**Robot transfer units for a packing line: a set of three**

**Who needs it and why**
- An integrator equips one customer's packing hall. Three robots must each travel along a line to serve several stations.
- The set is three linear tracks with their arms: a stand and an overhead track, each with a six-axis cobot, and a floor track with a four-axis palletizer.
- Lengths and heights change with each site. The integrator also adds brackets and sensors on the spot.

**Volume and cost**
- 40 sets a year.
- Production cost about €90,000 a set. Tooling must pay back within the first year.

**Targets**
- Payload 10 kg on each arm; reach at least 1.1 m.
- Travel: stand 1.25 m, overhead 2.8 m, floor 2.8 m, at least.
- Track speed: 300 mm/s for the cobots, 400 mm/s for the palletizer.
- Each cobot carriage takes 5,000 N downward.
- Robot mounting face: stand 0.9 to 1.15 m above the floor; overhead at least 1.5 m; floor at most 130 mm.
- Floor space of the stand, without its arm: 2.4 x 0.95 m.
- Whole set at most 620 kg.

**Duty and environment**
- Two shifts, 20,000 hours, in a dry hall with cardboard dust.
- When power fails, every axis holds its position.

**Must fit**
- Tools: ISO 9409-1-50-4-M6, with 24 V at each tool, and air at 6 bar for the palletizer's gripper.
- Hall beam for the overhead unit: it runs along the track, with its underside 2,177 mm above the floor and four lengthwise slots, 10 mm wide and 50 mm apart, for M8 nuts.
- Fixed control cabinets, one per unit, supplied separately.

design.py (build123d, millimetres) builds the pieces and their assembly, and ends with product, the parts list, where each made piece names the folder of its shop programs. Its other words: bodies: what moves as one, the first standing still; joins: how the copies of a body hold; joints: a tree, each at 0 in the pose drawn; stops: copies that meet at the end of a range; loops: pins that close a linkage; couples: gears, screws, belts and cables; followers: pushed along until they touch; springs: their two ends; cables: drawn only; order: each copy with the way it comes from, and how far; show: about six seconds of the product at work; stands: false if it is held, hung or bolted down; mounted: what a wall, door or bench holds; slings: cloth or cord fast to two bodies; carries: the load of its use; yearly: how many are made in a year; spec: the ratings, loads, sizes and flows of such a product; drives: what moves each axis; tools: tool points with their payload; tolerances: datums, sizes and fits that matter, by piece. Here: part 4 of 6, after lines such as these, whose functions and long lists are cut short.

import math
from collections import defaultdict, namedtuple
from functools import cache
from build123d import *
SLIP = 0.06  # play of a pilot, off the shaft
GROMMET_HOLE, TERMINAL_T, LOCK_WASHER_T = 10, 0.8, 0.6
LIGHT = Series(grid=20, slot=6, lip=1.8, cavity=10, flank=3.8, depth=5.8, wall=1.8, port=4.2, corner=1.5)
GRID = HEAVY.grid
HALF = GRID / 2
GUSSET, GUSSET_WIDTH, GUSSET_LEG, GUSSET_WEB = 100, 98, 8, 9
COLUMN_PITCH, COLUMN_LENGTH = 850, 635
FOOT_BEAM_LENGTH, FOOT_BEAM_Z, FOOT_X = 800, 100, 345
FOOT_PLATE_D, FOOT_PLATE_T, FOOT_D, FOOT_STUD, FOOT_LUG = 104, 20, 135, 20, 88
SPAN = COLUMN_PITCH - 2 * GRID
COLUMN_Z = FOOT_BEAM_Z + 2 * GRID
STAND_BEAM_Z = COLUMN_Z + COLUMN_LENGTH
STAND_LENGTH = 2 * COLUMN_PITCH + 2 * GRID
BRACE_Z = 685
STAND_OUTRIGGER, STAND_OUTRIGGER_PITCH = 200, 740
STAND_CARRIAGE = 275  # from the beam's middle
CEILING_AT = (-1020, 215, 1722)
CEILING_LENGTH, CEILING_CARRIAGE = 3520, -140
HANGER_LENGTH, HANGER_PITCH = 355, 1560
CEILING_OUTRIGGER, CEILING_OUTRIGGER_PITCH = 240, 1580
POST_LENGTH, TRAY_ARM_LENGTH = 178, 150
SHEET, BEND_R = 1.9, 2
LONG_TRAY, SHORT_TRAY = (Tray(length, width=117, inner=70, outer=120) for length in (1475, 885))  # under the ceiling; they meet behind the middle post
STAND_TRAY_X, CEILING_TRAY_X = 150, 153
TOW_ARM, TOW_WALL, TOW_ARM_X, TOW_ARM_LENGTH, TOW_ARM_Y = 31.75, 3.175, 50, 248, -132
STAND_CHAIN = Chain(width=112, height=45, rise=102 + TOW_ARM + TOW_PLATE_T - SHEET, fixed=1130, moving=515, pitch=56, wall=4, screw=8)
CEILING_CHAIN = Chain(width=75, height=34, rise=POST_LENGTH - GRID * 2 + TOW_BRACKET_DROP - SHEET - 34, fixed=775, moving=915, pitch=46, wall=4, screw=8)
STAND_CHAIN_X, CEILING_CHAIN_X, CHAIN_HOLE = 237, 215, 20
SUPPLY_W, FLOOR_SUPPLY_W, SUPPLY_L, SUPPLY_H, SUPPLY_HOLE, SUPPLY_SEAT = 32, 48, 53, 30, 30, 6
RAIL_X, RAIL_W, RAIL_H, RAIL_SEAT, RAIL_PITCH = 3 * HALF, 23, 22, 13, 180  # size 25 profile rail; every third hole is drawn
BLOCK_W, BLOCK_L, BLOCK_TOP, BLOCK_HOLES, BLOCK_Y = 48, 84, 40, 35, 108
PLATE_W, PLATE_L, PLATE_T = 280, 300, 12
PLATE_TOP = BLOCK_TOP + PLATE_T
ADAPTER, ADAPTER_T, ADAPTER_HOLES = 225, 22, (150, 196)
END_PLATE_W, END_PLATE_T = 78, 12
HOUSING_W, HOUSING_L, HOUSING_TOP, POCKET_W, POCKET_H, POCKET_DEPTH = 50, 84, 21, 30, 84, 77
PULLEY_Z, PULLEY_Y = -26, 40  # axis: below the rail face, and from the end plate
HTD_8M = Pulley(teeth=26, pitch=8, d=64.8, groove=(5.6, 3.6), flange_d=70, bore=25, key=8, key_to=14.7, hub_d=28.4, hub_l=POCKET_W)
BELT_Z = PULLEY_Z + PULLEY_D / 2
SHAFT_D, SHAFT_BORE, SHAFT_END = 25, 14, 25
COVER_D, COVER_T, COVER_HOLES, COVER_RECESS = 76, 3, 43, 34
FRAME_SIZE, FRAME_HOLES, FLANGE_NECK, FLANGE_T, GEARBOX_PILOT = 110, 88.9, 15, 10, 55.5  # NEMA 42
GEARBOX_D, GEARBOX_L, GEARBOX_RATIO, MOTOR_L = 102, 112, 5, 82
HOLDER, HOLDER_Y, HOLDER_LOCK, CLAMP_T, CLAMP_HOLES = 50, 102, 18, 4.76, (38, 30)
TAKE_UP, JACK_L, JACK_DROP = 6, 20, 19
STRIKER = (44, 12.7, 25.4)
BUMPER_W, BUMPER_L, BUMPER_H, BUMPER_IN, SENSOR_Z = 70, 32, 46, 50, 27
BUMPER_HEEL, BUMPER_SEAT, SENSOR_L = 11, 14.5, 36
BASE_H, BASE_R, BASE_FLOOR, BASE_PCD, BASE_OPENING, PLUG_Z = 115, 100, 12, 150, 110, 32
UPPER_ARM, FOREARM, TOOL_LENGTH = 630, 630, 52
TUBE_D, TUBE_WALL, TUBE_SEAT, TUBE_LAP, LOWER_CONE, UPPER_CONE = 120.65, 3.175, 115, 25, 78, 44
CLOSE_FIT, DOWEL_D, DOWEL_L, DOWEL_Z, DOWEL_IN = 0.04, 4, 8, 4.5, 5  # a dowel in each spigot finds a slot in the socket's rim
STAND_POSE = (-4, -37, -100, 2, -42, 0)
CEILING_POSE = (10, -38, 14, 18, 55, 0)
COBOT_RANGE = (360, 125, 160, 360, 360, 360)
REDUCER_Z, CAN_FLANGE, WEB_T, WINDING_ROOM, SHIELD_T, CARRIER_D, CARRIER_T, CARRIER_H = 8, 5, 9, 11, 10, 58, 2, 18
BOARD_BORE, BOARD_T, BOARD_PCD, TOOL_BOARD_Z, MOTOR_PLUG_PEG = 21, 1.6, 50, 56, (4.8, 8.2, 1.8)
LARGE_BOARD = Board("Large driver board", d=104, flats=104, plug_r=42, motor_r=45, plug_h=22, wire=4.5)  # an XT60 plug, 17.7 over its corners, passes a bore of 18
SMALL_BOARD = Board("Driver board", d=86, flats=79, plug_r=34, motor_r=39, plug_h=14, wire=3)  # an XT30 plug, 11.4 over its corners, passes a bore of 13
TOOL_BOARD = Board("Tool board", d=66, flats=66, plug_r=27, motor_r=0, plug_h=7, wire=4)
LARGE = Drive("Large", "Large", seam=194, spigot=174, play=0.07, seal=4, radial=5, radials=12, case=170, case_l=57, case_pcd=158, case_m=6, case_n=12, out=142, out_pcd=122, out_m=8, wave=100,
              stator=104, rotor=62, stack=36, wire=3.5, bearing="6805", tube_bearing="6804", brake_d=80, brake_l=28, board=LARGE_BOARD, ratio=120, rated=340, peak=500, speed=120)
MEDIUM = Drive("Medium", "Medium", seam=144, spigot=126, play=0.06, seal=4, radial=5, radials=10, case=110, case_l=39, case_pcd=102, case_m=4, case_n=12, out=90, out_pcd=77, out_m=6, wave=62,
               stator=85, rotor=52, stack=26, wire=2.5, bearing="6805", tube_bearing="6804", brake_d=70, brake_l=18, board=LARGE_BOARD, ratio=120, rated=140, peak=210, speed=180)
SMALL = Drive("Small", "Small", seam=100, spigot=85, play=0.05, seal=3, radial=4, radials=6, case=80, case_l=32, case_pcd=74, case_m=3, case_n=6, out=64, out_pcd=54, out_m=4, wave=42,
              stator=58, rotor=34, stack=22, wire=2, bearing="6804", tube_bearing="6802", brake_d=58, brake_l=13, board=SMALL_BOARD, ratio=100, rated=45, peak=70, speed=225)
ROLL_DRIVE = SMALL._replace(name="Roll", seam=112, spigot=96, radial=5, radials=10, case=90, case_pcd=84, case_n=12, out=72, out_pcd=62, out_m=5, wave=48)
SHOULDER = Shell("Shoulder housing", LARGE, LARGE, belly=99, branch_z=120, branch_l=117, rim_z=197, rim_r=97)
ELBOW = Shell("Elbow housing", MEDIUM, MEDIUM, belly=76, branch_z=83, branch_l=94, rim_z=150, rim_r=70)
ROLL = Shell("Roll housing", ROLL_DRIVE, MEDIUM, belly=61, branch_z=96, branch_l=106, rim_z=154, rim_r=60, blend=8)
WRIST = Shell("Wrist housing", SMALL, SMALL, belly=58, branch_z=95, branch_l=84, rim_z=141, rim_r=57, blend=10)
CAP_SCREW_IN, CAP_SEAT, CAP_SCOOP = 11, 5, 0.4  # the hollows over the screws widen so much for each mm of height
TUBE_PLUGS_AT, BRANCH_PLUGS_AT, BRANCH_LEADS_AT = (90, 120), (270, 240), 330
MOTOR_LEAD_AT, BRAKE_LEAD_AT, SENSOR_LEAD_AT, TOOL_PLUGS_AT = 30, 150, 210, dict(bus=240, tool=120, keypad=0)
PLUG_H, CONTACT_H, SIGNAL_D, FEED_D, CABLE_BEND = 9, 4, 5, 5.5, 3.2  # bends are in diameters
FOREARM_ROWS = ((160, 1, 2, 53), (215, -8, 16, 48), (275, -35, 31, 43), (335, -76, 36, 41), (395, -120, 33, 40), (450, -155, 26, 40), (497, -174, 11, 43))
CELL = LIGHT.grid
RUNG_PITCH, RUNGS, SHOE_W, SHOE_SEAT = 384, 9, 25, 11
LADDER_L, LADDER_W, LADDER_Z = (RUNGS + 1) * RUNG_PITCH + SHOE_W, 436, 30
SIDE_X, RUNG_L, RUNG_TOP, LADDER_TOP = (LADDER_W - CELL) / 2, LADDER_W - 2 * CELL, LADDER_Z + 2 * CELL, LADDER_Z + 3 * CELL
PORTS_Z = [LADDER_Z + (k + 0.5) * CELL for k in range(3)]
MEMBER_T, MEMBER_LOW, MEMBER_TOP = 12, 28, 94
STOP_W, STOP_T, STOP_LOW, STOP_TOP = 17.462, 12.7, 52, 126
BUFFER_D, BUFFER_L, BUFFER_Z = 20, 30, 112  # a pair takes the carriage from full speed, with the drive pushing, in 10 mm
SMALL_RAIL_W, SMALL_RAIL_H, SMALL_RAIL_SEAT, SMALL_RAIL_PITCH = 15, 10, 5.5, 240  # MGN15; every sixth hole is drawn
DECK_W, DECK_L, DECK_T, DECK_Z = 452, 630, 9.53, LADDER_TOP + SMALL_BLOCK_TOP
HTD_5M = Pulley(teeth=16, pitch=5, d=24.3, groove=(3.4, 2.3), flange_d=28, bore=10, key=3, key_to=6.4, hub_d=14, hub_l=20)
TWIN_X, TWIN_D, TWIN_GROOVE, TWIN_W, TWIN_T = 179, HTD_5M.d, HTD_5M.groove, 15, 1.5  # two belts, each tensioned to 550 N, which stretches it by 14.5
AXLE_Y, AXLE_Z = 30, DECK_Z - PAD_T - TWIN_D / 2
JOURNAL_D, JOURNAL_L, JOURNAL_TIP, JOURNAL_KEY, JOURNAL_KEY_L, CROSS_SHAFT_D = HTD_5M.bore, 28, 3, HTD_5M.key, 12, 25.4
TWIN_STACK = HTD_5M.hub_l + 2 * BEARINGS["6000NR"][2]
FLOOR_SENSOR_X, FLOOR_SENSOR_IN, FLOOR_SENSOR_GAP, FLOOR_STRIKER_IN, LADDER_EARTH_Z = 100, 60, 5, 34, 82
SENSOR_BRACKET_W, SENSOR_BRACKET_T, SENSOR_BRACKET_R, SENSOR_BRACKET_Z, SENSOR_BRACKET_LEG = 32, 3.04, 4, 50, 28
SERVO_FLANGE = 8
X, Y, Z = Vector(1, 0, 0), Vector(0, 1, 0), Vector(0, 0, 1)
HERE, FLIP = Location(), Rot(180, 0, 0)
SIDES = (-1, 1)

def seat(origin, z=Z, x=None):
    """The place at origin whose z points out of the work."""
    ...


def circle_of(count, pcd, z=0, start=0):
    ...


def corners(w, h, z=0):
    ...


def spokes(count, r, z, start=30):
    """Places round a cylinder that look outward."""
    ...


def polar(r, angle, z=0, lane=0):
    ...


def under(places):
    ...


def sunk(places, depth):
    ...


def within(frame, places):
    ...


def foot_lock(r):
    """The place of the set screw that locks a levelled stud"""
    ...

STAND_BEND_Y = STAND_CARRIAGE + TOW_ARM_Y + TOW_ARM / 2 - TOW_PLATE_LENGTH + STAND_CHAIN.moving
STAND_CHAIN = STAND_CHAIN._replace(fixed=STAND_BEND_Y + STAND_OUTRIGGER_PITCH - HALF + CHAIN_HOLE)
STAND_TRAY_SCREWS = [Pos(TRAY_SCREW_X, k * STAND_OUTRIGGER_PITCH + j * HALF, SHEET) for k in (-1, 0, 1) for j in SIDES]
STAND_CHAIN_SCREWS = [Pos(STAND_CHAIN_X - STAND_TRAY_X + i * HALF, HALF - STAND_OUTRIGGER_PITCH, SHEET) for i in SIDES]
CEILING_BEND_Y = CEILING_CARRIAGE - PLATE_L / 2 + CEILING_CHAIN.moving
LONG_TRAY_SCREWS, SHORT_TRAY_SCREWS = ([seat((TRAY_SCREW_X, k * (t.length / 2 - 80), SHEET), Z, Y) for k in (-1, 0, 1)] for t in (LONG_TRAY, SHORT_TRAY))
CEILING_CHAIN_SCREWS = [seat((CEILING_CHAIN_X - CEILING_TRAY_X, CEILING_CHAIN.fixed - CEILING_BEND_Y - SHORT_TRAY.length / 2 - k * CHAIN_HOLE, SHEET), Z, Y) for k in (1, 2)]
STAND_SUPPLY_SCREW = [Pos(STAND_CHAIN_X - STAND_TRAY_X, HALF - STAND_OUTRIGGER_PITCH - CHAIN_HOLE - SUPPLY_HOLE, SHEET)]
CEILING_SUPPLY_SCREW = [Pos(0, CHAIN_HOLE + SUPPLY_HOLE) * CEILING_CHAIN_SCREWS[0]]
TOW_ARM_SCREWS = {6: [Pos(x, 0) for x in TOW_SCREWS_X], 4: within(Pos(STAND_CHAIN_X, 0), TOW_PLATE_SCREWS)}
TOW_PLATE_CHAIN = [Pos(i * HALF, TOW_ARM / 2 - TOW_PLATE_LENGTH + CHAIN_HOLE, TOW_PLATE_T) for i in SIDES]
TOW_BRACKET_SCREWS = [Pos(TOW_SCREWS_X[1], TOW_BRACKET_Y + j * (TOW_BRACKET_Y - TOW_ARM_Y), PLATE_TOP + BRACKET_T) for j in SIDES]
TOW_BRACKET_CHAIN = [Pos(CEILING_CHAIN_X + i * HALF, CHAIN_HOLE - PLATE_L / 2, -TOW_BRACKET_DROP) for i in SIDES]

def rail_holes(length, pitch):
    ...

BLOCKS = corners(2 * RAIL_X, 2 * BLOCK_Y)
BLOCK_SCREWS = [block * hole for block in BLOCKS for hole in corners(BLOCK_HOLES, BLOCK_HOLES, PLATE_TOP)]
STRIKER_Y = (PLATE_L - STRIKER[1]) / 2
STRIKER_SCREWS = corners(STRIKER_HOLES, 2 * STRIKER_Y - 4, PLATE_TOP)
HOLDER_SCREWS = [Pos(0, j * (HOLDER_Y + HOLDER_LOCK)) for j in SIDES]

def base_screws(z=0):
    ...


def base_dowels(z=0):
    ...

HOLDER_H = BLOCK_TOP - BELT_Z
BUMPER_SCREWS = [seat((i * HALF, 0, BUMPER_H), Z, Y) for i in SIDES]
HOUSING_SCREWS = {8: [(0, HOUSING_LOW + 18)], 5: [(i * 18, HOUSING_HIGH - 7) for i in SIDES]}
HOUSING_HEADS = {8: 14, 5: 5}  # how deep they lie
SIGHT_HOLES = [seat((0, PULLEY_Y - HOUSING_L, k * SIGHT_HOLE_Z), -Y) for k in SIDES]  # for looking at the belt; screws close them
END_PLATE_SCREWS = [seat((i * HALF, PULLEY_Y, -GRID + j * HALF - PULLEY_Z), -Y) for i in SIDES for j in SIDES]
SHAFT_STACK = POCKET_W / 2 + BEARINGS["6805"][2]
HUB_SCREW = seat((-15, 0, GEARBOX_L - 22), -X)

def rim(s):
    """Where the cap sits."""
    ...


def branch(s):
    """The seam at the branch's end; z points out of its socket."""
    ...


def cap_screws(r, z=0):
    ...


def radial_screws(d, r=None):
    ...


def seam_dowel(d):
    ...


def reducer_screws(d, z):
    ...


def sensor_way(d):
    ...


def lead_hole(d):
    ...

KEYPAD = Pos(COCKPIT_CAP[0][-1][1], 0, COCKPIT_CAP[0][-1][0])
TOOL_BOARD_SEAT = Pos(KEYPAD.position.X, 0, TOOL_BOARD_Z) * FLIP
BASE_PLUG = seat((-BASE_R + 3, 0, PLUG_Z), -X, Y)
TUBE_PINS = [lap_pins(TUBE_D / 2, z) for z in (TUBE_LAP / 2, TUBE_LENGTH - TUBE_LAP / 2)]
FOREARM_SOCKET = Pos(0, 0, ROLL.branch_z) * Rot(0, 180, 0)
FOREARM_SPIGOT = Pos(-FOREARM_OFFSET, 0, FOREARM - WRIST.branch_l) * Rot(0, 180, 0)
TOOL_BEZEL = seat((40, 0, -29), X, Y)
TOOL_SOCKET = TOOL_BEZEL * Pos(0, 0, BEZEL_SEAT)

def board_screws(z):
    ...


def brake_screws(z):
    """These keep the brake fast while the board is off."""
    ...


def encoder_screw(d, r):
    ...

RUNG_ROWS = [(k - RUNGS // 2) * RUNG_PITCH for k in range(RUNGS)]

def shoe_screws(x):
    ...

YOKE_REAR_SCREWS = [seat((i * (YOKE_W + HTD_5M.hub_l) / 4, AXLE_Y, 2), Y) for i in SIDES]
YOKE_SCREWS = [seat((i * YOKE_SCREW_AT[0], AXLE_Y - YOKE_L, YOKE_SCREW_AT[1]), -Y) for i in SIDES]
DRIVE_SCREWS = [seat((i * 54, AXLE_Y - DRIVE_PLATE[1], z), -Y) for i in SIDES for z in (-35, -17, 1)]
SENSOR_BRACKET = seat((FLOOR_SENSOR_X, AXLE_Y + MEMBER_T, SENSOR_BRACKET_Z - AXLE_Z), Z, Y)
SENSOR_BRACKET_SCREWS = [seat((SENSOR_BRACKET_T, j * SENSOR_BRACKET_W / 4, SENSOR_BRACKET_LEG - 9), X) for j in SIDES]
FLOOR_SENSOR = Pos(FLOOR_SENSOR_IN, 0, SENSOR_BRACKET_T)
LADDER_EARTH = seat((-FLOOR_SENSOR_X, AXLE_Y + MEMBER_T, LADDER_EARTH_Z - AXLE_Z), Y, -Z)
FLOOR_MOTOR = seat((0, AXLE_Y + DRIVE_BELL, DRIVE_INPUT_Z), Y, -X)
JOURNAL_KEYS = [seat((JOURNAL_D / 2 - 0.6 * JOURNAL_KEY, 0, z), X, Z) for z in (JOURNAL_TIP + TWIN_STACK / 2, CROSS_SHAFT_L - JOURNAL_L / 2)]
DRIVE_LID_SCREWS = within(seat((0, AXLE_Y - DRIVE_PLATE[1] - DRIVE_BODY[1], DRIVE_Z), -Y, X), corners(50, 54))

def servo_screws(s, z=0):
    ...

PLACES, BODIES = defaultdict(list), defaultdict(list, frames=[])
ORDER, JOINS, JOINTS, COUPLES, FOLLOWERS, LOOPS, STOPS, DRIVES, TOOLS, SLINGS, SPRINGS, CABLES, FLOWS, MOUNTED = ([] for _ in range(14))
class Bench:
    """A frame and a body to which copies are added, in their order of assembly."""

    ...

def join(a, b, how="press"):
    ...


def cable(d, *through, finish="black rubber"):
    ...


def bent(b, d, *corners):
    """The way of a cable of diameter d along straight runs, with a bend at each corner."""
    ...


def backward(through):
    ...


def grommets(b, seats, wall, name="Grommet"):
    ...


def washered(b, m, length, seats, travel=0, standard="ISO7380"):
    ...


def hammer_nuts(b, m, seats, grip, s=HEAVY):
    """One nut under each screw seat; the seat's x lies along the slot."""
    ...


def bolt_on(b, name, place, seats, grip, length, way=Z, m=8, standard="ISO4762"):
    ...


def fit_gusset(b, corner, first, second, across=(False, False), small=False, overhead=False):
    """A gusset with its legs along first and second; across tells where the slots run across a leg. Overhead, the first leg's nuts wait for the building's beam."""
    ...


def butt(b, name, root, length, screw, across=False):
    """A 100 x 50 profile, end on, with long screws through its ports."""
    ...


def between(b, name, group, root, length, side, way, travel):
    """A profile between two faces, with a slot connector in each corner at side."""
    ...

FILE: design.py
def build_stand(b):
    """Feet, columns and ties; the origin is on the floor under the middle column."""
    rows = [k * COLUMN_PITCH for k in (-1, 0, 1)]
    for n, y in enumerate(rows):
        g = b.at(Pos(0, y, 0)).aside()
        foot_beam = g.put("Foot beam", seat((-FOOT_BEAM_LENGTH / 2, 0, FOOT_BEAM_Z + GRID), X, Y))
        for i in SIDES:
            foot = g.at(Pos(i * FOOT_X, 0, 0))
            sole = foot.at(Pos(0, 0, FOOT_BEAM_Z) * FLIP)
            bolt_on(sole, "Foot plate", HERE, corners(GRID, GRID, GUSSET_LEG), GUSSET_LEG, 20)
            MOUNTED.append(foot.step([foot.note("Foot disc"), foot.note("Foot stud")], -Z, 45)[0])
            sole.screws(8, 12, foot_lock(FOOT_STUD / 2 + 12), "ISO4026", 45)
            join(g.put("Grey end cap" if (n, i) == (0, 1) else "Large end cap", seat((i * FOOT_BEAM_LENGTH / 2, 0, FOOT_BEAM_Z + GRID), X * i, Y), X * i), foot_beam)
        g.put("Column", Pos(0, 0, COLUMN_Z))
        for i in SIDES:
            fit_gusset(g, (i * GRID, 0, COLUMN_Z), X * i, Z)
        if n:
            b.put("Tie", seat((0, y - COLUMN_PITCH + GRID, COLUMN_Z + HALF), Y, X), Y)
            tie_gussets(b, y - COLUMN_PITCH, 1)
        b.take(g, f"leg {n + 1}", Y)
        if n:
            tie_gussets(b, y, -1)
    between(b, "Brace", "brace", seat((HALF, rows[0] + GRID, BRACE_Z), Y, X), SPAN, Y * HALF, Z, STAND_BEAM_Z - BRACE_Z + 60)
    top = b.at(Pos(0, 0, STAND_BEAM_Z + 2 * GRID))
    top.put("Stand beam", seat((0, -STAND_LENGTH / 2, -GRID), Y, X))
    for y in rows:
        for i in SIDES:
            fit_gusset(b, (i * GRID, y, STAND_BEAM_Z), X * i, -Z, (True, False), small=True)
            if abs(y + i) < COLUMN_PITCH:
                fit_gusset(b, (0, y + i * GRID, STAND_BEAM_Z), Y * i, -Z)
    for k in (-1, 0, 1):
        end, outrigger = butt(top, "Stand outrigger", seat((2 * GRID, k * STAND_OUTRIGGER_PITCH, -3 * HALF), X, Y), STAND_OUTRIGGER, 200)
        join(end.put("End cap"), outrigger)
    t = top.at(Pos(STAND_TRAY_X, 0, -GRID))
    hammer_nuts(t, 8, STAND_CHAIN_SCREWS, SHEET)
    hammer_nuts(t, 6, STAND_SUPPLY_SCREW, SHEET)
    bolt_on(t, "Stand tray", HERE, STAND_TRAY_SCREWS, SHEET, 14, standard="ISO7380")
    return top


def tie_gussets(b, y, i):
    fit_gusset(b, (0, y + i * GRID, COLUMN_Z), Y * i, -Z, (False, True))
    fit_gusset(b, (0, y + i * GRID, COLUMN_Z + GRID), Y * i, Z)


def build_ceiling_frame(b):
    """Hangers, outriggers and tray; z points down from the beam's rail face."""
    b.put("Ceiling beam", seat((0, -CEILING_LENGTH / 2, -GRID), Y, X))
    for k in (-1, 0, 1):
        h = b.at(Pos(0, k * HANGER_PITCH, -2 * GRID) * FLIP)
        h.put("Hanger")
        for i in SIDES:
            for j in SIDES:
                fit_gusset(h, (i * GRID, j * GRID, 0), Y * j, Z)
                fit_gusset(h, (i * GRID, j * GRID, HANGER_LENGTH), Y * j, -Z, overhead=True)
    edge, arm_z = 2 * GRID + CEILING_OUTRIGGER, POST_LENGTH - 3 * HALF
    arms = []
    for y in (k * CEILING_OUTRIGGER_PITCH for k in (-1, 0, 1)):
        end, outrigger = butt(b, "Ceiling outrigger", seat((2 * GRID, y, -3 * HALF), X, Y), CEILING_OUTRIGGER, 200)
        foot, post = butt(b, "Post", seat((edge - HALF, y, -GRID), Z, Y), POST_LENGTH, 180, across=True)
        arms.append(butt(b, "Tray arm", seat((edge - GRID, y, arm_z), -X, Y), TRAY_ARM_LENGTH, 150, across=True))
        join(end.put("End cap"), outrigger)
        join(foot.put("End cap"), post)
    for n, y in enumerate((-CEILING_OUTRIGGER_PITCH, 0)):
        between(b, "Stringer", f"stringer {n + 1}", seat((edge - TRAY_ARM_LENGTH, y + GRID, arm_z), Y, X), CEILING_OUTRIGGER_PITCH - 2 * GRID, X * GRID, -X, 135)
    for end, arm in arms:
        join(end.put("End cap"), arm)
    for j, name, size, seats, more in ((1, "Long tray", LONG_TRAY, LONG_TRAY_SCREWS, []), (-1, "Short tray", SHORT_TRAY, SHORT_TRAY_SCREWS, CEILING_CHAIN_SCREWS)):
        t = b.at(Pos(CEILING_TRAY_X, j * size.length / 2, arm_z - HALF) * FLIP)
        hammer_nuts(t, 8, seats + more, SHEET)
        hammer_nuts(t, 6, CEILING_SUPPLY_SCREW if more else [], SHEET)
        t.put(name, way=-Y * j, travel=CEILING_LENGTH / 2)
        t.screws(8, 14, seats, "ISO7380")
    return t


def bearing(b, number, place, turning, way, travel=20):
    """Both rings in one step; gives the outer and the inner one."""
    return b.step([b.note(f"Bearing {number} outer", place), b.at(body=turning).note(f"Bearing {number} inner", place)], way, travel)


def snap_on(b, d, shaft):
    """A snap ring on a shaft that ends toward z; b is on the face that it keeps."""
    join(b.put(f"Snap ring {d}", Pos(0, 0, 0.05), travel=10), shaft, "snap")


def build_belt_end(b, name, motor_side=0):
    """End plate and pulley block; the origin is on the pulley's axis. The shaft's collar is on the motor's side."""
    b.put("End plate", way=-Y)
    b.screws(10, 30, sunk(END_PLATE_SCREWS, 0.2), "ISO10642")
    g = b.aside()
    block = g.put("Pulley block")
    axle = g.at(seat((0, 0, 0), X * (motor_side or 1), Y))
    spin = axle.at(body=name)
    pulley = spin.put("Pulley", way=X, travel=80)
    s = spin.aside()
    shaft = s.put("Pulley shaft")
    rings = [bearing(s.at(body="frames"), "6805", Pos(0, 0, POCKET_W / 2), name, -Z, 50)]
    join(s.put("Key", way=X, travel=10), shaft)
    spin.take(s, name + " shaft", Z, 55)
    rings.append(bearing(axle, "6805", Pos(0, 0, -SHAFT_STACK), name, -Z))
    for outer, inner in rings:
        join(outer, block), join(inner, shaft)
    snap_on(spin.at(Pos(0, 0, -SHAFT_STACK) * FLIP), SHAFT_D, shaft)
    faces = [axle.at(turn * Pos(0, 0, HOUSING_W / 2)) for turn in (FLIP, HERE)]
    for face in faces[:1] if motor_side else faces:
        face.put("Bearing cover")
        face.screws(6, 12, corners(COVER_HOLES, COVER_HOLES, COVER_T)[::3], "ISO7380")
    b.take(g, name + " block", -Y)
    for m, spots in HOUSING_SCREWS.items():
        b.screws(m, {8: 80, 5: 90}[m], [seat((x, PULLEY_Y - HOUSING_L + HOUSING_HEADS[m], z), -Y) for x, z in spots])
    b.screws(5, 6, SIGHT_HOLES, "ISO7380")
    b.joint(name, name, X)
    return faces[1].aside(b.steps), pulley


def build_module(b, name, length, position, motor_side, bumper):
    """Rails, belt and drive of one track. Gives the carriage's bench."""
    carriage = b.at(Pos(0, position, 0), f"{name} carriage")
    title = name.capitalize()
    for i in SIDES:
        bolt_on(b.at(Pos(i * RAIL_X, 0, 0)), f"{title} rail", HERE, [seat((0, y, RAIL_SEAT), Z, Y) for y in rail_holes(length, RAIL_PITCH)], RAIL_SEAT, 25, m=6)
    for block in BLOCKS:
        carriage.put("Guide block", block, Y, length / 2 - position + 160)
    reach = length / 2 + END_PLATE_T + PULLEY_Y
    face, pulley = build_belt_end(b.at(Pos(0, -reach, PULLEY_Z)), f"{name} pulley", motor_side)
    _, idler = build_belt_end(b.at(Pos(0, reach, PULLEY_Z) * Rot(0, 0, 180)), f"{name} idler")
    holders = [carriage.at(Rot(0, 0, turn) * Pos(0, HOLDER_Y, BELT_Z)) for turn in (0, 180)]
    belt = b.put(f"{title} belt", Pos(0, 0, PULLEY_Z), in_place="threaded")
    for h in holders:
        clamp = h.put("Clamp plate", Pos(0, 0, -CLAMP_T), path=[h.way(Y * -HOLDER_Y), h.way(X * 38), h.way(Z * 60)])
        h.put("Belt holder")
        h.screws(4, 30, corners(*CLAMP_HOLES, HOLDER_H - 8))
    bumpers = []
    for turn in (0, 180):
        end = b.at(Rot(0, 0, turn) * Pos(0, BUMPER_IN - BUMPER_L / 2 - length / 2, 0))
        g = end.aside()
        bumpers.append(g.put(bumper))
        g.insert("End sensor", [seat((0, BUMPER_L / 2 - 2, SENSOR_Z), -Y)])
        g.insert("Sensor nut", [seat((0, -BUMPER_L / 2, SENSOR_Z), -Y, X)])
        hammer_nuts(end, 8, BUMPER_SCREWS, BUMPER_H)
        end.take(g, f"{name} bumper {len(bumpers)}", Z, 60)
        washered(end, 8, 45, sunk(BUMPER_SCREWS, BUMPER_SEAT), standard="ISO4762")  # 3 N m only, on acetal; the heels take the knock
        side = motor_side if turn else -motor_side
        cable(4, end.via((0, BUMPER_L / 2 - 38, SENSOR_Z), -Y), end.via((side * 18, -40, SENSOR_Z), X * side), end.via((side * 30, -40, SENSOR_Z), X * side), end.via((side * 48, -40, SENSOR_Z - 18), -Z),
              end.via((side * 48, -40, -20), -Z), finish="grey rubber")
    face.put("Gearbox flange")
    face.screws(6, 25, corners(COVER_HOLES, COVER_HOLES, FLANGE_NECK + FLANGE_T - 9))
    box = face.at(Pos(0, 0, FLANGE_NECK + FLANGE_T))
    _, carrier, sun = box.step([box.note("Gearbox"), box.at(body=f"{name} pulley").note("Gearbox output"), box.at(body=f"{name} rotor").note("Gearbox input")], Z, 70)
    for place in corners(FRAME_HOLES, FRAME_HOLES, 7):
        box.put("Cap screw M6x16", place, path=[box.way(Z * 20), box.way(Y * place.position.Y)])
    motor = box.at(Pos(0, 0, GEARBOX_L))
    case, rotor = motor.step([motor.note("Track motor"), motor.at(body=f"{name} rotor").note("Track motor rotor")])
    motor.screws(8, 20, corners(FRAME_HOLES, FRAME_HOLES, 10))
    box.at(body=f"{name} rotor").screws(6, 8, [HUB_SCREW], "ISO4026", 50)
    join(carrier, pulley.replace("Pulley", "Pulley shaft"))
    cable(9, motor.via((FRAME_SIZE / 2, -motor_side * 35, 12), X), motor.via((FRAME_SIZE / 2 + 95, -motor_side * 35, 12), X))
    stroke = length / 2 - BUMPER_IN - PLATE_L / 2
    b.joint(f"{name} track", carriage.body, Y, "slide", range=[-stroke - position, stroke - position])
    b.at(Pos(0, -reach, PULLEY_Z)).joint(f"{name} rotor", f"{name} rotor", X)
    plate = f"Carriage plate-{len(PLACES['Carriage plate']) + 1}"
    stops(f"{name} track", [i * stroke - position for i in SIDES], plate, bumpers)
    COUPLES.extend([{"follows": f"{name} pulley", "drive": f"{name} track", "ratio": -360 / (HTD_8M.teeth * HTD_8M.pitch), "between": [pulley, clamp], "belt": belt},
                    {"follows": f"{name} idler", "drive": f"{name} pulley", "between": [idler, pulley], "belt": belt},
                    {"follows": f"{name} rotor", "drive": f"{name} pulley", "ratio": GEARBOX_RATIO, "between": [sun, carrier], "unit": True}])
    DRIVES.append({"joint": f"{name} track", "by": [case, rotor], "rated": 550, "peak": 1150, "speed": 300, "brake": True})
    return carriage


def carriage_plate(carriage):
    g = carriage.aside()
    g.put("Carriage plate")
    for turn in (0, 180):
        g.put("Striker", Rot(0, 0, turn) * Pos(0, STRIKER_Y, BLOCK_TOP), -Z)
    g.screws(6, 12, sunk(STRIKER_SCREWS, 6.5))
    return g


def close_carriage(carriage, g):
    carriage.take(g, carriage.body + " plate", path=[carriage.way(Z * (STRIKER[2] + 0.3)), carriage.way(X * -320)])
    carriage.screws(6, 12, sunk(BLOCK_SCREWS, 6.5))
    carriage.screws(6, JACK_L, [seat((0, j * (HOLDER_Y + HOLDER / 2 + JACK_L), BLOCK_TOP - JACK_DROP), Y * j) for j in SIDES], "ISO4026")
    carriage.screws(6, 16, within(Pos(0, 0, PLATE_TOP - 6.5), HOLDER_SCREWS))


def fit_cobot_base(b, plate, grip, length):
    for dowel in b.insert("Dowel 6x16", base_dowels(-9)):
        join(dowel, plate)
    b.put("Cobot base")
    b.screws(8, length, under(base_screws(-grip)))
    b.insert("Base plug", [BASE_PLUG])


def build_joint(b, output, name, s):
    """One cobot joint on a side bench: b is at its housing, output at the socket that its flange plugs into."""
    d, size, motor = s.drive, s.drive.name, s.drive.motor
    g = b.aside()
    shell = g.put(s.name)
    c = b.aside()
    can = c.put(f"{size} motor can")
    front = bearing(c, d.bearing, Pos(0, 0, d.can_z + 1), f"{name} rotor", Z, 80)
    stator = join(c.put(f"{motor} stator", travel=70), can, "glue")
    grommets(c, lead_hole(d), can)
    r = b.at(body=f"{name} rotor").aside()
    shaft = r.put(f"{motor} rotor shaft")
    rotor = join(r.put(f"{motor} rotor", travel=100), shaft, "glue")
    c.take(r, f"{name} rotor", Z, 125)
    e = b.aside()
    shield = e.put(f"{motor} end shield")
    rear = bearing(e, d.bearing, Pos(0, 0, d.shield_z), r.body, -Z)
    c.take(e, f"{name} shield", Z, 50)
    c.screws(3, 8, spokes(3, (d.can_d - SLIP) / 2 - 0.2, d.shield_z + SHIELD_T / 2, 0), "ISO10642")
    join(front[0], can), join(rear[0], shield), join(front[1], shaft), join(rear[1], shaft)
    g.take(c, f"{name} motor", -Z, d.board_z)
    out, spin = output.aside(g.steps), r.aside(g.steps)
    _, spline, wave = g.step([g.note(f"{size} reducer case"), out.note(f"{size} reducer output"), spin.note(f"{size} wave generator")], -Z, d.can_z + 5)
    join(wave, shaft)
    g.screws(d.case_m, {6: 65, 4: 45, 3: 40}[d.case_m], under(reducer_screws(d, REDUCER_Z + 6)))
    join(g.put(f"{size} seal", way=-Z, travel=10), shell)
    f = output.aside()
    flange = f.put(f"{size} output flange")
    clock(f, d, flange)
    tube = join(f.put(f"{motor} cable tube", travel=15), flange, "glue")
    out.take(f, f"{name} flange", -Z, d.tube_end)
    out.screws(d.out_m, 16 if d is SMALL else 20, under(circle_of(6, d.out_pcd)))
    _, disc = g.step([g.note(f"{motor} brake"), spin.note(f"{motor} brake disc")], Z, 90)
    join(disc, shaft)
    h = spin.aside()
    hub = h.put("Small encoder hub" if motor == SMALL.motor else "Large encoder hub", Pos(0, 0, d.shaft_end))
    outer, inner = bearing(h, d.tube_bearing, Pos(0, 0, d.tube_bearing_z), out.body, Z)
    join(h.put(f"{motor} motor encoder ring", travel=10), hub, "glue")
    g.take(h, f"{name} encoder", Z, 60)
    join(hub, shaft), join(outer, hub), join(inner, tube)
    g.put("Board carrier", Pos(0, 0, d.carrier_z), travel=60)
    g.screws(3, d.brake_l + 7, brake_screws(d.carrier_z + CARRIER_T))
    g.put(d.board.name, Pos(0, 0, d.board_z), travel=60)
    g.screws(3, d.brake_l + CARRIER_H + 9, board_screws(d.board_z + BOARD_T))
    top = g.at(body=out.body)
    top.put(f"{motor} output encoder ring", travel=50)
    top.screws(3, 5, encoder_screw(d, d.tube / 2 + 5), "ISO4026", 11)
    b.joint(r.body, r.body)
    joint_leads(b, d)
    return g, dict(motor=[stator, rotor], gear=[wave, spline], flange=flange)


def over_the_edge(d, size, edge_at, plug_at, height, lane=0):
    """Corners of a lead that comes up past a board's edge and goes down through its plug, of that height, to the contact."""
    z = d.board_z + BOARD_T
    top, r = z + height + CABLE_BEND * size, max(d.board.d / 2 + size / 2 + 1, d.can_d / 2 + 2 + CABLE_BEND * d.wire)
    plug = polar(d.board.plug_r if plug_at else d.board.motor_r, plug_at, z + CONTACT_H, -lane)
    return [polar(r, edge_at, top, lane), level(plug, top), plug]


def level(point, z):
    return Vector(point.X, point.Y, z)


def joint_leads(b, d):
    """To the board: three wires from the winding, the lead of brake and thermistor, and the torque sensor's lead."""
    for k in (-1, 0, 1):
        lane, z = k * d.wire / 2, d.lead_z + d.wire * (0.3 if k else -0.55)
        edge, *plug = over_the_edge(d, d.wire, MOTOR_LEAD_AT, 0, d.board.plug_h, lane)
        cable(d.wire, *bent(b, d.wire, polar(d.stator / 2 - 3, MOTOR_LEAD_AT, z, lane), level(edge, z), edge, *plug), finish="red rubber")
    edge, *plug = over_the_edge(d, 2, BRAKE_LEAD_AT + 15, BRAKE_LEAD_AT, PLUG_H)
    cable(2, *bent(b, 2, polar(d.brake_d / 2, BRAKE_LEAD_AT + 15, d.carrier_z - 4), level(edge, d.carrier_z - 4), edge, *plug), finish="red rubber")
    edge, *plug = over_the_edge(d, 2, SENSOR_LEAD_AT - 15, SENSOR_LEAD_AT, PLUG_H)
    gauge = sensor_way(d).position
    cable(2, *bent(b, 2, gauge, level(gauge, d.shield_z), level(edge, d.board_z - 8), edge, *plug), finish="grey rubber")


def down_the_tube(b, s, size, lane):
    """A lead from a board into the joint's cable tube. The signal lead has lane 0, and a power wire lies on either side."""
    d = s.drive
    _, top, plug = over_the_edge(d, size, 0, TUBE_PLUGS_AT[lane == 0], d.board.plug_h if lane else PLUG_H, lane)
    return bent(b, size, plug, top, (lane, 0, top.Z), (lane, 0, d.board_z))


def out_the_branch(b, s, size, lane):
    """A lead from a board over its edge, and through the housing's branch to the seam."""
    edge, top, plug = over_the_edge(s.drive, size, BRANCH_LEADS_AT, BRANCH_PLUGS_AT[lane == 0], s.drive.board.plug_h if lane else PLUG_H, lane)
    return bent(b, size, plug, top, edge, level(edge, s.branch_z), (s.branch_l - 12, lane, s.branch_z), (s.branch_l, lane, s.branch_z))


def clock(spigot, d, holder):
    join(spigot.insert("Dowel 4x8", sunk(seam_dowel(d), DOWEL_IN), 10)[0], holder)


def plug_in(socket, d, holder):
    """Screws and band of the seam at socket."""
    socket.screws(d.radial, 20 if d is LARGE else 16, sunk(radial_screws(d), 0.2), "ISO10642")
    join(socket.put(f"{d.name} band", in_place="opened"), holder)  # a closed elastic ring, stretched over its seat


def last(name):
    return f"{name}-{len(PLACES[name])}"


def build_cockpit(lid, name):
    """The last joint's cap, with its keypad and the tool board."""
    g = lid.aside()
    cover = g.put("Cockpit cap")
    join(g.put("Keypad", KEYPAD), cover, "glue")
    board = g.at(TOOL_BOARD_SEAT)
    for insert in board.insert("Insert M3", board_screws(0), 10):
        join(insert, cover)
    board.put(TOOL_BOARD.name, travel=TOOL_BOARD_Z + 5)
    board.screws(3, 6, board_screws(BOARD_T))
    lid.take(g, f"{name} cockpit")


def build_cobot(base, name, pose):
    """The arm on its base, link by link. The caps go on last, when the harness has been threaded and plugged."""
    links = [f"{name} {link}" for link in ("shoulder", "upper arm", "elbow", "forearm", "wrist", "flange")]

    def axis(n, s, shell, output, sense):
        """sense: 1 if the axis points into the housing."""
        joint = f"{name} axis {n}"
        group, parts = build_joint(shell, output, joint, s)
        carried = shell.body == links[n - 1]
        (output if carried else shell).joint(joint, links[n - 1], Z * sense, range=[-COBOT_RANGE[n - 1] - pose[n - 1], COBOT_RANGE[n - 1] - pose[n - 1]])
        COUPLES.append({"follows": f"{joint} rotor", "drive": joint, "ratio": (s.drive.ratio + 1) * sense * (-1 if carried else 1), "between": parts["gear"], "unit": True})
        DRIVES.append({"joint": joint, "by": parts["motor"], "rated": s.drive.rated, "peak": s.drive.peak, "speed": s.drive.speed, "brake": True})
        return group

    socket = base.at(Pos(0, 0, BASE_H))
    first = socket.at(Rot(0, 0, pose[0]), links[0])
    socket.take(axis(1, SHOULDER, first, socket, 1), f"{name} joint 1", Z, 20)
    plug_in(socket, LARGE, last("Cobot base"))

    socket, holder = first.at(branch(SHOULDER)), last(SHOULDER.name)
    second = socket.at(Rot(0, 0, pose[1]), links[1])
    socket.take(axis(2, SHOULDER, second, socket, 1), f"{name} joint 2", Z, 20)
    plug_in(socket, LARGE, holder)

    socket = second.at(branch(SHOULDER))
    far = Pos(0, 0, UPPER_ARM - SHOULDER.branch_l - ELBOW.branch_l) * Rot(0, 180, 0)
    g = socket.aside()
    lower = g.put("Lower cone")
    tube = join(g.put("Arm tube", Pos(0, 0, LOWER_CONE)), lower, "glue")
    upper = join(g.put("Upper cone", far), tube, "glue")
    for end, seats, seam, d in zip((lower, upper), TUBE_PINS, (HERE, far), (LARGE, MEDIUM)):
        for dowel in g.at(Pos(0, 0, LOWER_CONE)).insert("Tube pin", sunk(seats, DOWEL_L + 0.1), 10):
            join(dowel, end)
        clock(g.at(seam), d, end)
    socket.take(g, f"{name} tube", Z, 20)
    plug_in(socket, LARGE, last(SHOULDER.name))

    third = socket.at(far * branch(ELBOW).inverse())
    elbow = third.at(Rot(0, 0, -pose[2]), links[2])
    socket.take(axis(3, ELBOW, third, elbow, -1), f"{name} joint 3", Z, 20)
    plug_in(socket.at(far), MEDIUM, last(ELBOW.name))

    fourth = elbow.at(branch(ROLL).inverse())
    roll = fourth.at(Rot(0, 0, -pose[3]), links[3])
    elbow.take(axis(4, ROLL, fourth, roll, -1), f"{name} joint 4", -Z, 20)
    plug_in(elbow, MEDIUM, last(ROLL.name))

    forearm = roll.at(FOREARM_SOCKET.inverse())
    casting = forearm.put("Forearm", travel=20)
    plug_in(roll, ROLL_DRIVE, casting)
    clock(forearm.at(FOREARM_SPIGOT), SMALL, casting)

    fifth = forearm.at(FOREARM_SPIGOT * branch(WRIST).inverse())
    wrist = fifth.at(Rot(0, 0, -pose[4]), links[4])
    forearm.take(axis(5, WRIST, fifth, wrist, -1), f"{name} joint 5", Z, 20)
    plug_in(forearm.at(FOREARM_SPIGOT), SMALL, last(WRIST.name))

    sixth = wrist.at(branch(WRIST).inverse())
    tool = sixth.at(Rot(0, 0, 180 - pose[5]), links[5])
    wrist.take(axis(6, WRIST, sixth, tool, -1), f"{name} joint 6", -Z, 20)
    plug_in(wrist, SMALL, last(WRIST.name))
    flange = tool.put("Tool flange", way=-Z, travel=20)
    plug_in(tool, SMALL, flange)
    tool.insert("Socket bezel", [TOOL_BEZEL])
    tool.insert("Tool socket", [TOOL_SOCKET])
    TOOLS.append({"on": flange, "at": tool.point(0, 0, -TOOL_LENGTH), "payload_kg": 10})

    for k in (-1, 0, 1):
        heavy, light = ((board.wire if k else SIGNAL_D, k * (board.wire + SIGNAL_D) / 2) for board in (LARGE_BOARD, SMALL_BOARD))
        size, lane = heavy
        cable(size, *bent(base, size, (15 - BASE_R, lane, PLUG_Z), (0, lane, PLUG_Z), (0, lane, BASE_H)), *backward(down_the_tube(first, SHOULDER, *heavy)))
        cable(size, *out_the_branch(first, SHOULDER, *heavy), *backward(down_the_tube(second, SHOULDER, *heavy)))
        cable(size, *out_the_branch(second, SHOULDER, *heavy), *backward(out_the_branch(third, ELBOW, *heavy)))
        size, lane = light
        along = [forearm.at(Pos(x, 0, z) * Rot(0, -lean, 0)).via((0, lane, 0), Z) for z, x, lean, _ in FOREARM_ROWS]
        cable(size, *down_the_tube(third, ELBOW, *light), *backward(out_the_branch(fourth, ROLL, *light)))
        cable(size, *down_the_tube(fourth, ROLL, *light), roll.via((0, lane, 0), -Z), *along, *backward(out_the_branch(fifth, WRIST, *light)))
        cable(size, *down_the_tube(fifth, WRIST, *light), *backward(out_the_branch(sixth, WRIST, *light)))
    cockpit_leads(sixth, tool)

    for b, s, cover in ((first, SHOULDER, "Shoulder cap"), (second, SHOULDER, "Shoulder cap"), (third, ELBOW, "Elbow cap"), (fourth, ROLL, "Roll cap"), (fifth, WRIST, "Wrist cap"), (sixth, WRIST, None)):
        lid = b.at(rim(s))
        lid.put(cover) if cover else build_cockpit(lid, name)
        lid.screws(4, 12, cap_screws(s.rim_r, CAP_SEAT), travel=70)


def cockpit_leads(b, tool):
    """From the tool board to the last driver board, to the keypad, and through the joint to the tool socket."""
    board, size = b.at(rim(WRIST) * TOOL_BOARD_SEAT), TOOL_BOARD.wire
    plugs = {use: polar(TOOL_BOARD.plug_r, angle, BOARD_T + TOOL_BOARD.plug_h) for use, angle in TOOL_PLUGS_AT.items()}
    cable(size, board.via(plugs["bus"], Z), b.via(over_the_edge(SMALL, size, 0, TUBE_PLUGS_AT[1], PLUG_H)[-1], -Z))
    turn = plugs["keypad"] + Z * CABLE_BEND * 3
    cable(3, *bent(board, 3, plugs["keypad"], turn, (0, 0, turn.Z), (0, 0, TOOL_BOARD_Z - KEYPAD.position.Z)))
    back = (TOOL_SOCKET * Pos(0, 0, -9)).position
    cable(size, board.via(plugs["tool"], Z), b.via((0, 0, SMALL.tube_end), -Z), *bent(tool, size, (0, 0, 0), (0, 0, back.Z), back))


def through_chain(fixed, moving, c, lane, inward=0):
    """A cable's way from a chain's fixed end to its moving end; inward: toward the middle of the bend."""
    low, high = c.height / 2 + inward, c.height / 2 + c.rise - inward
    return [fixed.via((lane, -c.fixed, low), Y), fixed.via((lane, 0, low), Y), fixed.via((lane, (high - low) / 2, (low + high) / 2), Z), moving.via((lane, 0, high), -Y), moving.via((lane, -c.moving, high), -Y)]


def lay_chain(b, name, carriage):
    SLINGS.append([b.put(name, in_place="threaded"), "frames", carriage.body])


def lay_supply_plug(b, c, m, length, name="Supply plug"):
    b.put(name, Pos(0, -c.fixed, 0), travel=SUPPLY_H + 5)
    b.screws(m, length, [Pos(0, -c.fixed - SUPPLY_HOLE, SUPPLY_SEAT)], travel=SUPPLY_H + length)


def feed_cobot(lay, base, c, way, upright=1):
    """Two power wires and the signal lead lie side by side, through the chain and on to the base plug."""
    for lane in (k * FEED_D for k in (-1, 0, 1)):
        beyond = [base.via(Vector(at) + Z.cross(along).normalized() * lane, along) for at, along in (*way, ((-BASE_R - 23, 26, PLUG_Z), -Y))]
        cable(FEED_D if lane else SIGNAL_D, *through_chain(lay, lay.at(body=base.body), c, upright * lane), *beyond)


def build_stand_unit():
    top = build_stand(Bench(Pos(0, COLUMN_PITCH, 0)))
    carriage = build_module(top, "stand", STAND_LENGTH, STAND_CARRIAGE, 1, "Black bumper")
    close_carriage(carriage, carriage_plate(carriage))
    g = carriage.at(Pos(0, 0, PLATE_TOP)).aside()
    fit_cobot_base(g.at(Pos(0, 0, ADAPTER_T)), g.put("Adapter"), ADAPTER_T - 9, 25)
    carriage.take(g, "stand cobot base")
    carriage.screws(8, 20, corners(*ADAPTER_HOLES, PLATE_TOP + ADAPTER_T - 13))
    arm = carriage.at(Pos(0, TOW_ARM_Y, PLATE_TOP + TOW_ARM / 2))
    tow, g = arm.at(Pos(STAND_CHAIN_X, 0, TOW_ARM / 2)), arm.aside()
    tube = g.put("Tow arm")
    tow.aside(g.steps).put("Tow plate")
    g.screws(4, 8, sunk(TOW_ARM_SCREWS[4], TOW_ARM / 2 - TOW_WALL), travel=45)
    arm.take(g, "tow arm")
    arm.screws(6, 12, sunk(TOW_ARM_SCREWS[6], TOW_ARM / 2 - TOW_WALL), travel=45)
    for plug in arm.insert("Tube plug", [seat((TOW_ARM_X, 0, 0), -X, Y), seat((TOW_ARM_X + TOW_ARM_LENGTH, 0, 0), X, Y)], 15):
        join(plug, tube)
    lay = top.at(Pos(STAND_CHAIN_X, STAND_BEND_Y, SHEET - GRID))
    lay_chain(lay, "Stand chain", carriage)
    top.at(Pos(STAND_TRAY_X, 0, STAND_CHAIN.wall - GRID)).screws(8, 16, STAND_CHAIN_SCREWS, "ISO7380")
    lay_supply_plug(lay, STAND_CHAIN, 6, 20)
    tow.screws(4, 10, sunk(TOW_PLATE_CHAIN, -STAND_CHAIN.wall), "ISO7380")
    base = carriage.at(Pos(0, 0, PLATE_TOP + ADAPTER_T))
    build_cobot(base, "stand", STAND_POSE)
    y, z = STAND_BEND_Y - STAND_CHAIN.moving - STAND_CARRIAGE, TOW_ARM - ADAPTER_T
    way = [((STAND_CHAIN_X - 34, y - 34, z + 22), -X), ((STAND_CHAIN_X - 68, y, z + 16), Y), ((STAND_CHAIN_X - 68, 40, z + 16), Y), ((40, 135, PLUG_Z), -X), ((-50, 125, PLUG_Z), -X)]
    feed_cobot(lay, base, STAND_CHAIN, way)


def build_ceiling_unit():
    top = Bench(Pos(*CEILING_AT) * FLIP)
    t = build_ceiling_frame(top)
    carriage = build_module(top, "ceiling", CEILING_LENGTH, CEILING_CARRIAGE, -1, "Grey bumper")
    g = carriage_plate(carriage)
    fit_cobot_base(g.at(Pos(0, 0, PLATE_TOP)), last("Carriage plate"), PLATE_T, 25)
    close_carriage(carriage, g)
    carriage.put("Tow bracket", way=-Y, travel=750)
    carriage.screws(6, 12, TOW_BRACKET_SCREWS)
    lay = top.at(Pos(CEILING_CHAIN_X, CEILING_BEND_Y, POST_LENGTH - 2 * GRID - SHEET) * Rot(0, 180, 0))
    lay_chain(lay, "Ceiling chain", carriage)
    t.screws(8, 16, sunk(CEILING_CHAIN_SCREWS, -CEILING_CHAIN.wall), "ISO7380")
    lay_supply_plug(lay, CEILING_CHAIN, 6, 20)
    carriage.screws(4, 8, sunk(TOW_BRACKET_CHAIN, -CEILING_CHAIN.wall), "ISO7380", 45)
    base = carriage.at(Pos(0, 0, PLATE_TOP))
    build_cobot(base, "ceiling", CEILING_POSE)
    way = [((170, -200, -20 - PLATE_TOP), Vector(-1, 0, 0.2)), ((126, -200, 25 - PLATE_TOP), Vector(-0.01, 0, 1)), ((80, -195, 23), -X), ((-160, -60, 30), Y), ((-190, 26, PLUG_Z), Y), ((-156, 60, PLUG_Z), X)]
    feed_cobot(lay, base, CEILING_CHAIN, way, -1)


def fit_servo(b, s, rotor, gear):
    """b is on the motor's seat. Gives the servo's two parts."""
    parts = b.step([b.note(s.name), b.at(body=rotor).note(f"{s.name} rotor")], Z, s.shaft_l + 5)
    b.screws(s.m, 16, servo_screws(s, SERVO_FLANGE), travel=s.length + 12)
    join(parts[1], gear)
    b.joint(rotor, rotor)
    return parts

def earth(b, stud, length, *way):
    """A ring terminal under a screw of its own, on a serrated washer that bites through the coat, and the earth lead from it."""
    b.insert("Lock washer", [stud], 20)
    stud = stud * Pos(0, 0, LOCK_WASHER_T)
    b.insert("Ring terminal", [stud], 20)
    b.screws(5, length, sunk([stud], -TERMINAL_T), travel=20)
    cable(3, b.at(stud).via((14, 0, 2), X), *way, finish="#9acd32 rubber")


def build_ladder(b):
    for y in RUNG_ROWS:
        if y == RUNG_ROWS[0]:
            b.put("Ladder side", seat((-SIDE_X, -LADDER_L / 2, PORTS_Z[1]), Y, Z))
        b.put("Rung", seat((-RUNG_L / 2, y, LADDER_Z + CELL), X, Z), X)
    b.put("Ladder side", seat((SIDE_X, -LADDER_L / 2, PORTS_Z[1]), Y, Z), X)
    for turn in (180, 0):
        side = b.at(Rot(0, 0, turn) * Pos(LADDER_W / 2, 0, 0))
        MOUNTED.extend(side.step([side.note("Floor foot", Pos(0, y, 0)) for y in RUNG_ROWS], X))
        side.screws(5, 45, [Pos(0, y, 0) * place for y in RUNG_ROWS for place in shoe_screws(SHOE_SEAT)], travel=70)
        for j in SIDES:
            end = side.at(Pos(0, j * (LADDER_L - SHOE_W) / 2, 0))
            hammer_nuts(end, 5, shoe_screws(SHOE_SEAT), SHOE_SEAT, LIGHT)
            MOUNTED.append(end.put("Floor foot", way=X))
            end.screws(5, 16, shoe_screws(SHOE_SEAT), travel=40)
        rail = b.at(Rot(0, 0, turn) * Pos(SIDE_X, 0, LADDER_TOP))
        seats = [seat((0, y, SMALL_RAIL_SEAT), Z, Y) for y in rail_holes(LADDER_L + 20, SMALL_RAIL_PITCH)]
        hammer_nuts(rail, 3, seats, SMALL_RAIL_SEAT, LIGHT)
        rail.put("Floor rail")
        rail.screws(3, 10, seats, travel=20)


def build_ladder_end(b, drive):
    """An end member with its pulleys, sensor and stops. Gives the pulleys from -x to +x, a buffer, and at the drive end the gearbox's output and input."""
    g = b.aside()
    g.put("Drive member" if drive else "Idler member")
    bracket = g.at(SENSOR_BRACKET)
    bracket.put("Sensor bracket", way=X)
    bracket.screws(4, 10, SENSOR_BRACKET_SCREWS)
    s, tail = bracket.aside(), DECK_Z - STRIKER[2] - FLOOR_SENSOR_GAP - SENSOR_L - SENSOR_BRACKET_Z
    s.put("End sensor", Pos(FLOOR_SENSOR_IN, 0, tail))
    s.put("Sensor nut", FLOOR_SENSOR)
    bracket.take(s, f"floor sensor {2 - drive}")
    bracket.insert("Sensor nut", under(sunk([FLOOR_SENSOR], SENSOR_BRACKET_T)), 20)
    cable(4, *bent(bracket, 4, (FLOOR_SENSOR_IN, 0, tail), (FLOOR_SENSOR_IN, 0, 2 - SENSOR_BRACKET_Z), (FLOOR_SENSOR_IN, -80, 2 - SENSOR_BRACKET_Z)), finish="grey rubber")
    gears, pulleys = [], []
    if drive:
        _, *gears = g.step([g.note("Angle gearbox"), g.at(seat((0, 0, 0), X, Y), "floor pulley").note("Angle gearbox output"), g.at(FLOOR_MOTOR, "floor rotor").note("Angle gearbox input")], -Y)
        g.screws(5, 16, DRIVE_SCREWS)
        g.screws(5, 8, DRIVE_LID_SCREWS, "ISO7380")
        earth(g, LADDER_EARTH, 10, *[b.via((x, AXLE_Y + 60, 2 - AXLE_Z), -X) for x in (-130, -180)])
    for n, i in enumerate(SIDES, 1):
        name = "floor pulley" if drive else f"floor idler {n}"
        y = g.at(Pos(i * TWIN_X, 0, 0)).aside()
        block = y.put("Small pulley block")
        axle = y.at(seat((0, 0, 0), X * i, Y))
        spin = axle.at(body=name)
        pulleys.append(spin.put("Small pulley", way=X, travel=50))
        s = spin.at(Pos(0, 0, TWIN_STACK / 2 + JOURNAL_TIP) * FLIP).aside()
        shaft = join(s.put("Cross shaft"), gears[0]) if drive else join(s.put("Idler axle"), pulleys[-1])
        rings = [bearing(axle.at(FLIP).aside(s.steps), "6000NR", Pos(0, 0, HTD_5M.hub_l / 2), name, -Z, 45)]
        for key in s.insert("Small key", JOURNAL_KEYS if drive else [], 10):
            join(key, shaft)
        spin.take(s, f"{name} shaft {n}", -Z, 45)
        rings.append(bearing(axle, "6000NR", Pos(0, 0, HTD_5M.hub_l / 2), name, Z))
        for outer, ring_on_shaft in rings:
            join(outer, block), join(ring_on_shaft, shaft)
        snap_on(spin.at(Pos(0, 0, TWIN_STACK / 2)), JOURNAL_D, shaft)
        if not drive:
            b.at(Pos(i * TWIN_X, 0, 0)).joint(name, name, X)
        g.take(y, f"{name} block {n}", X * i, 35)
        y = y.aside(g.steps)
        y.screws(4, 60, YOKE_SCREWS)
        y.screws(3, 20, sunk(YOKE_REAR_SCREWS, -MEMBER_T))
    b.take(g, "floor drive end" if drive else "floor idler end", -Y)
    for i in SIDES:
        stop = b.at(seat((i * SIDE_X, AXLE_Y, -AXLE_Z), -Y, X))
        stop.put("Stop plate", way=Y, travel=60)
        stop.screws(5, 35, [Pos(0, z, STOP_T) for z in PORTS_Z[1:]], "ISO7380")
        buffer = stop.put("Buffer", Pos(0, BUFFER_Z), -Z)
        stop.screws(5, 18, [Pos(0, BUFFER_Z, STOP_T)], "ISO7380")
    return pulleys, buffer, gears
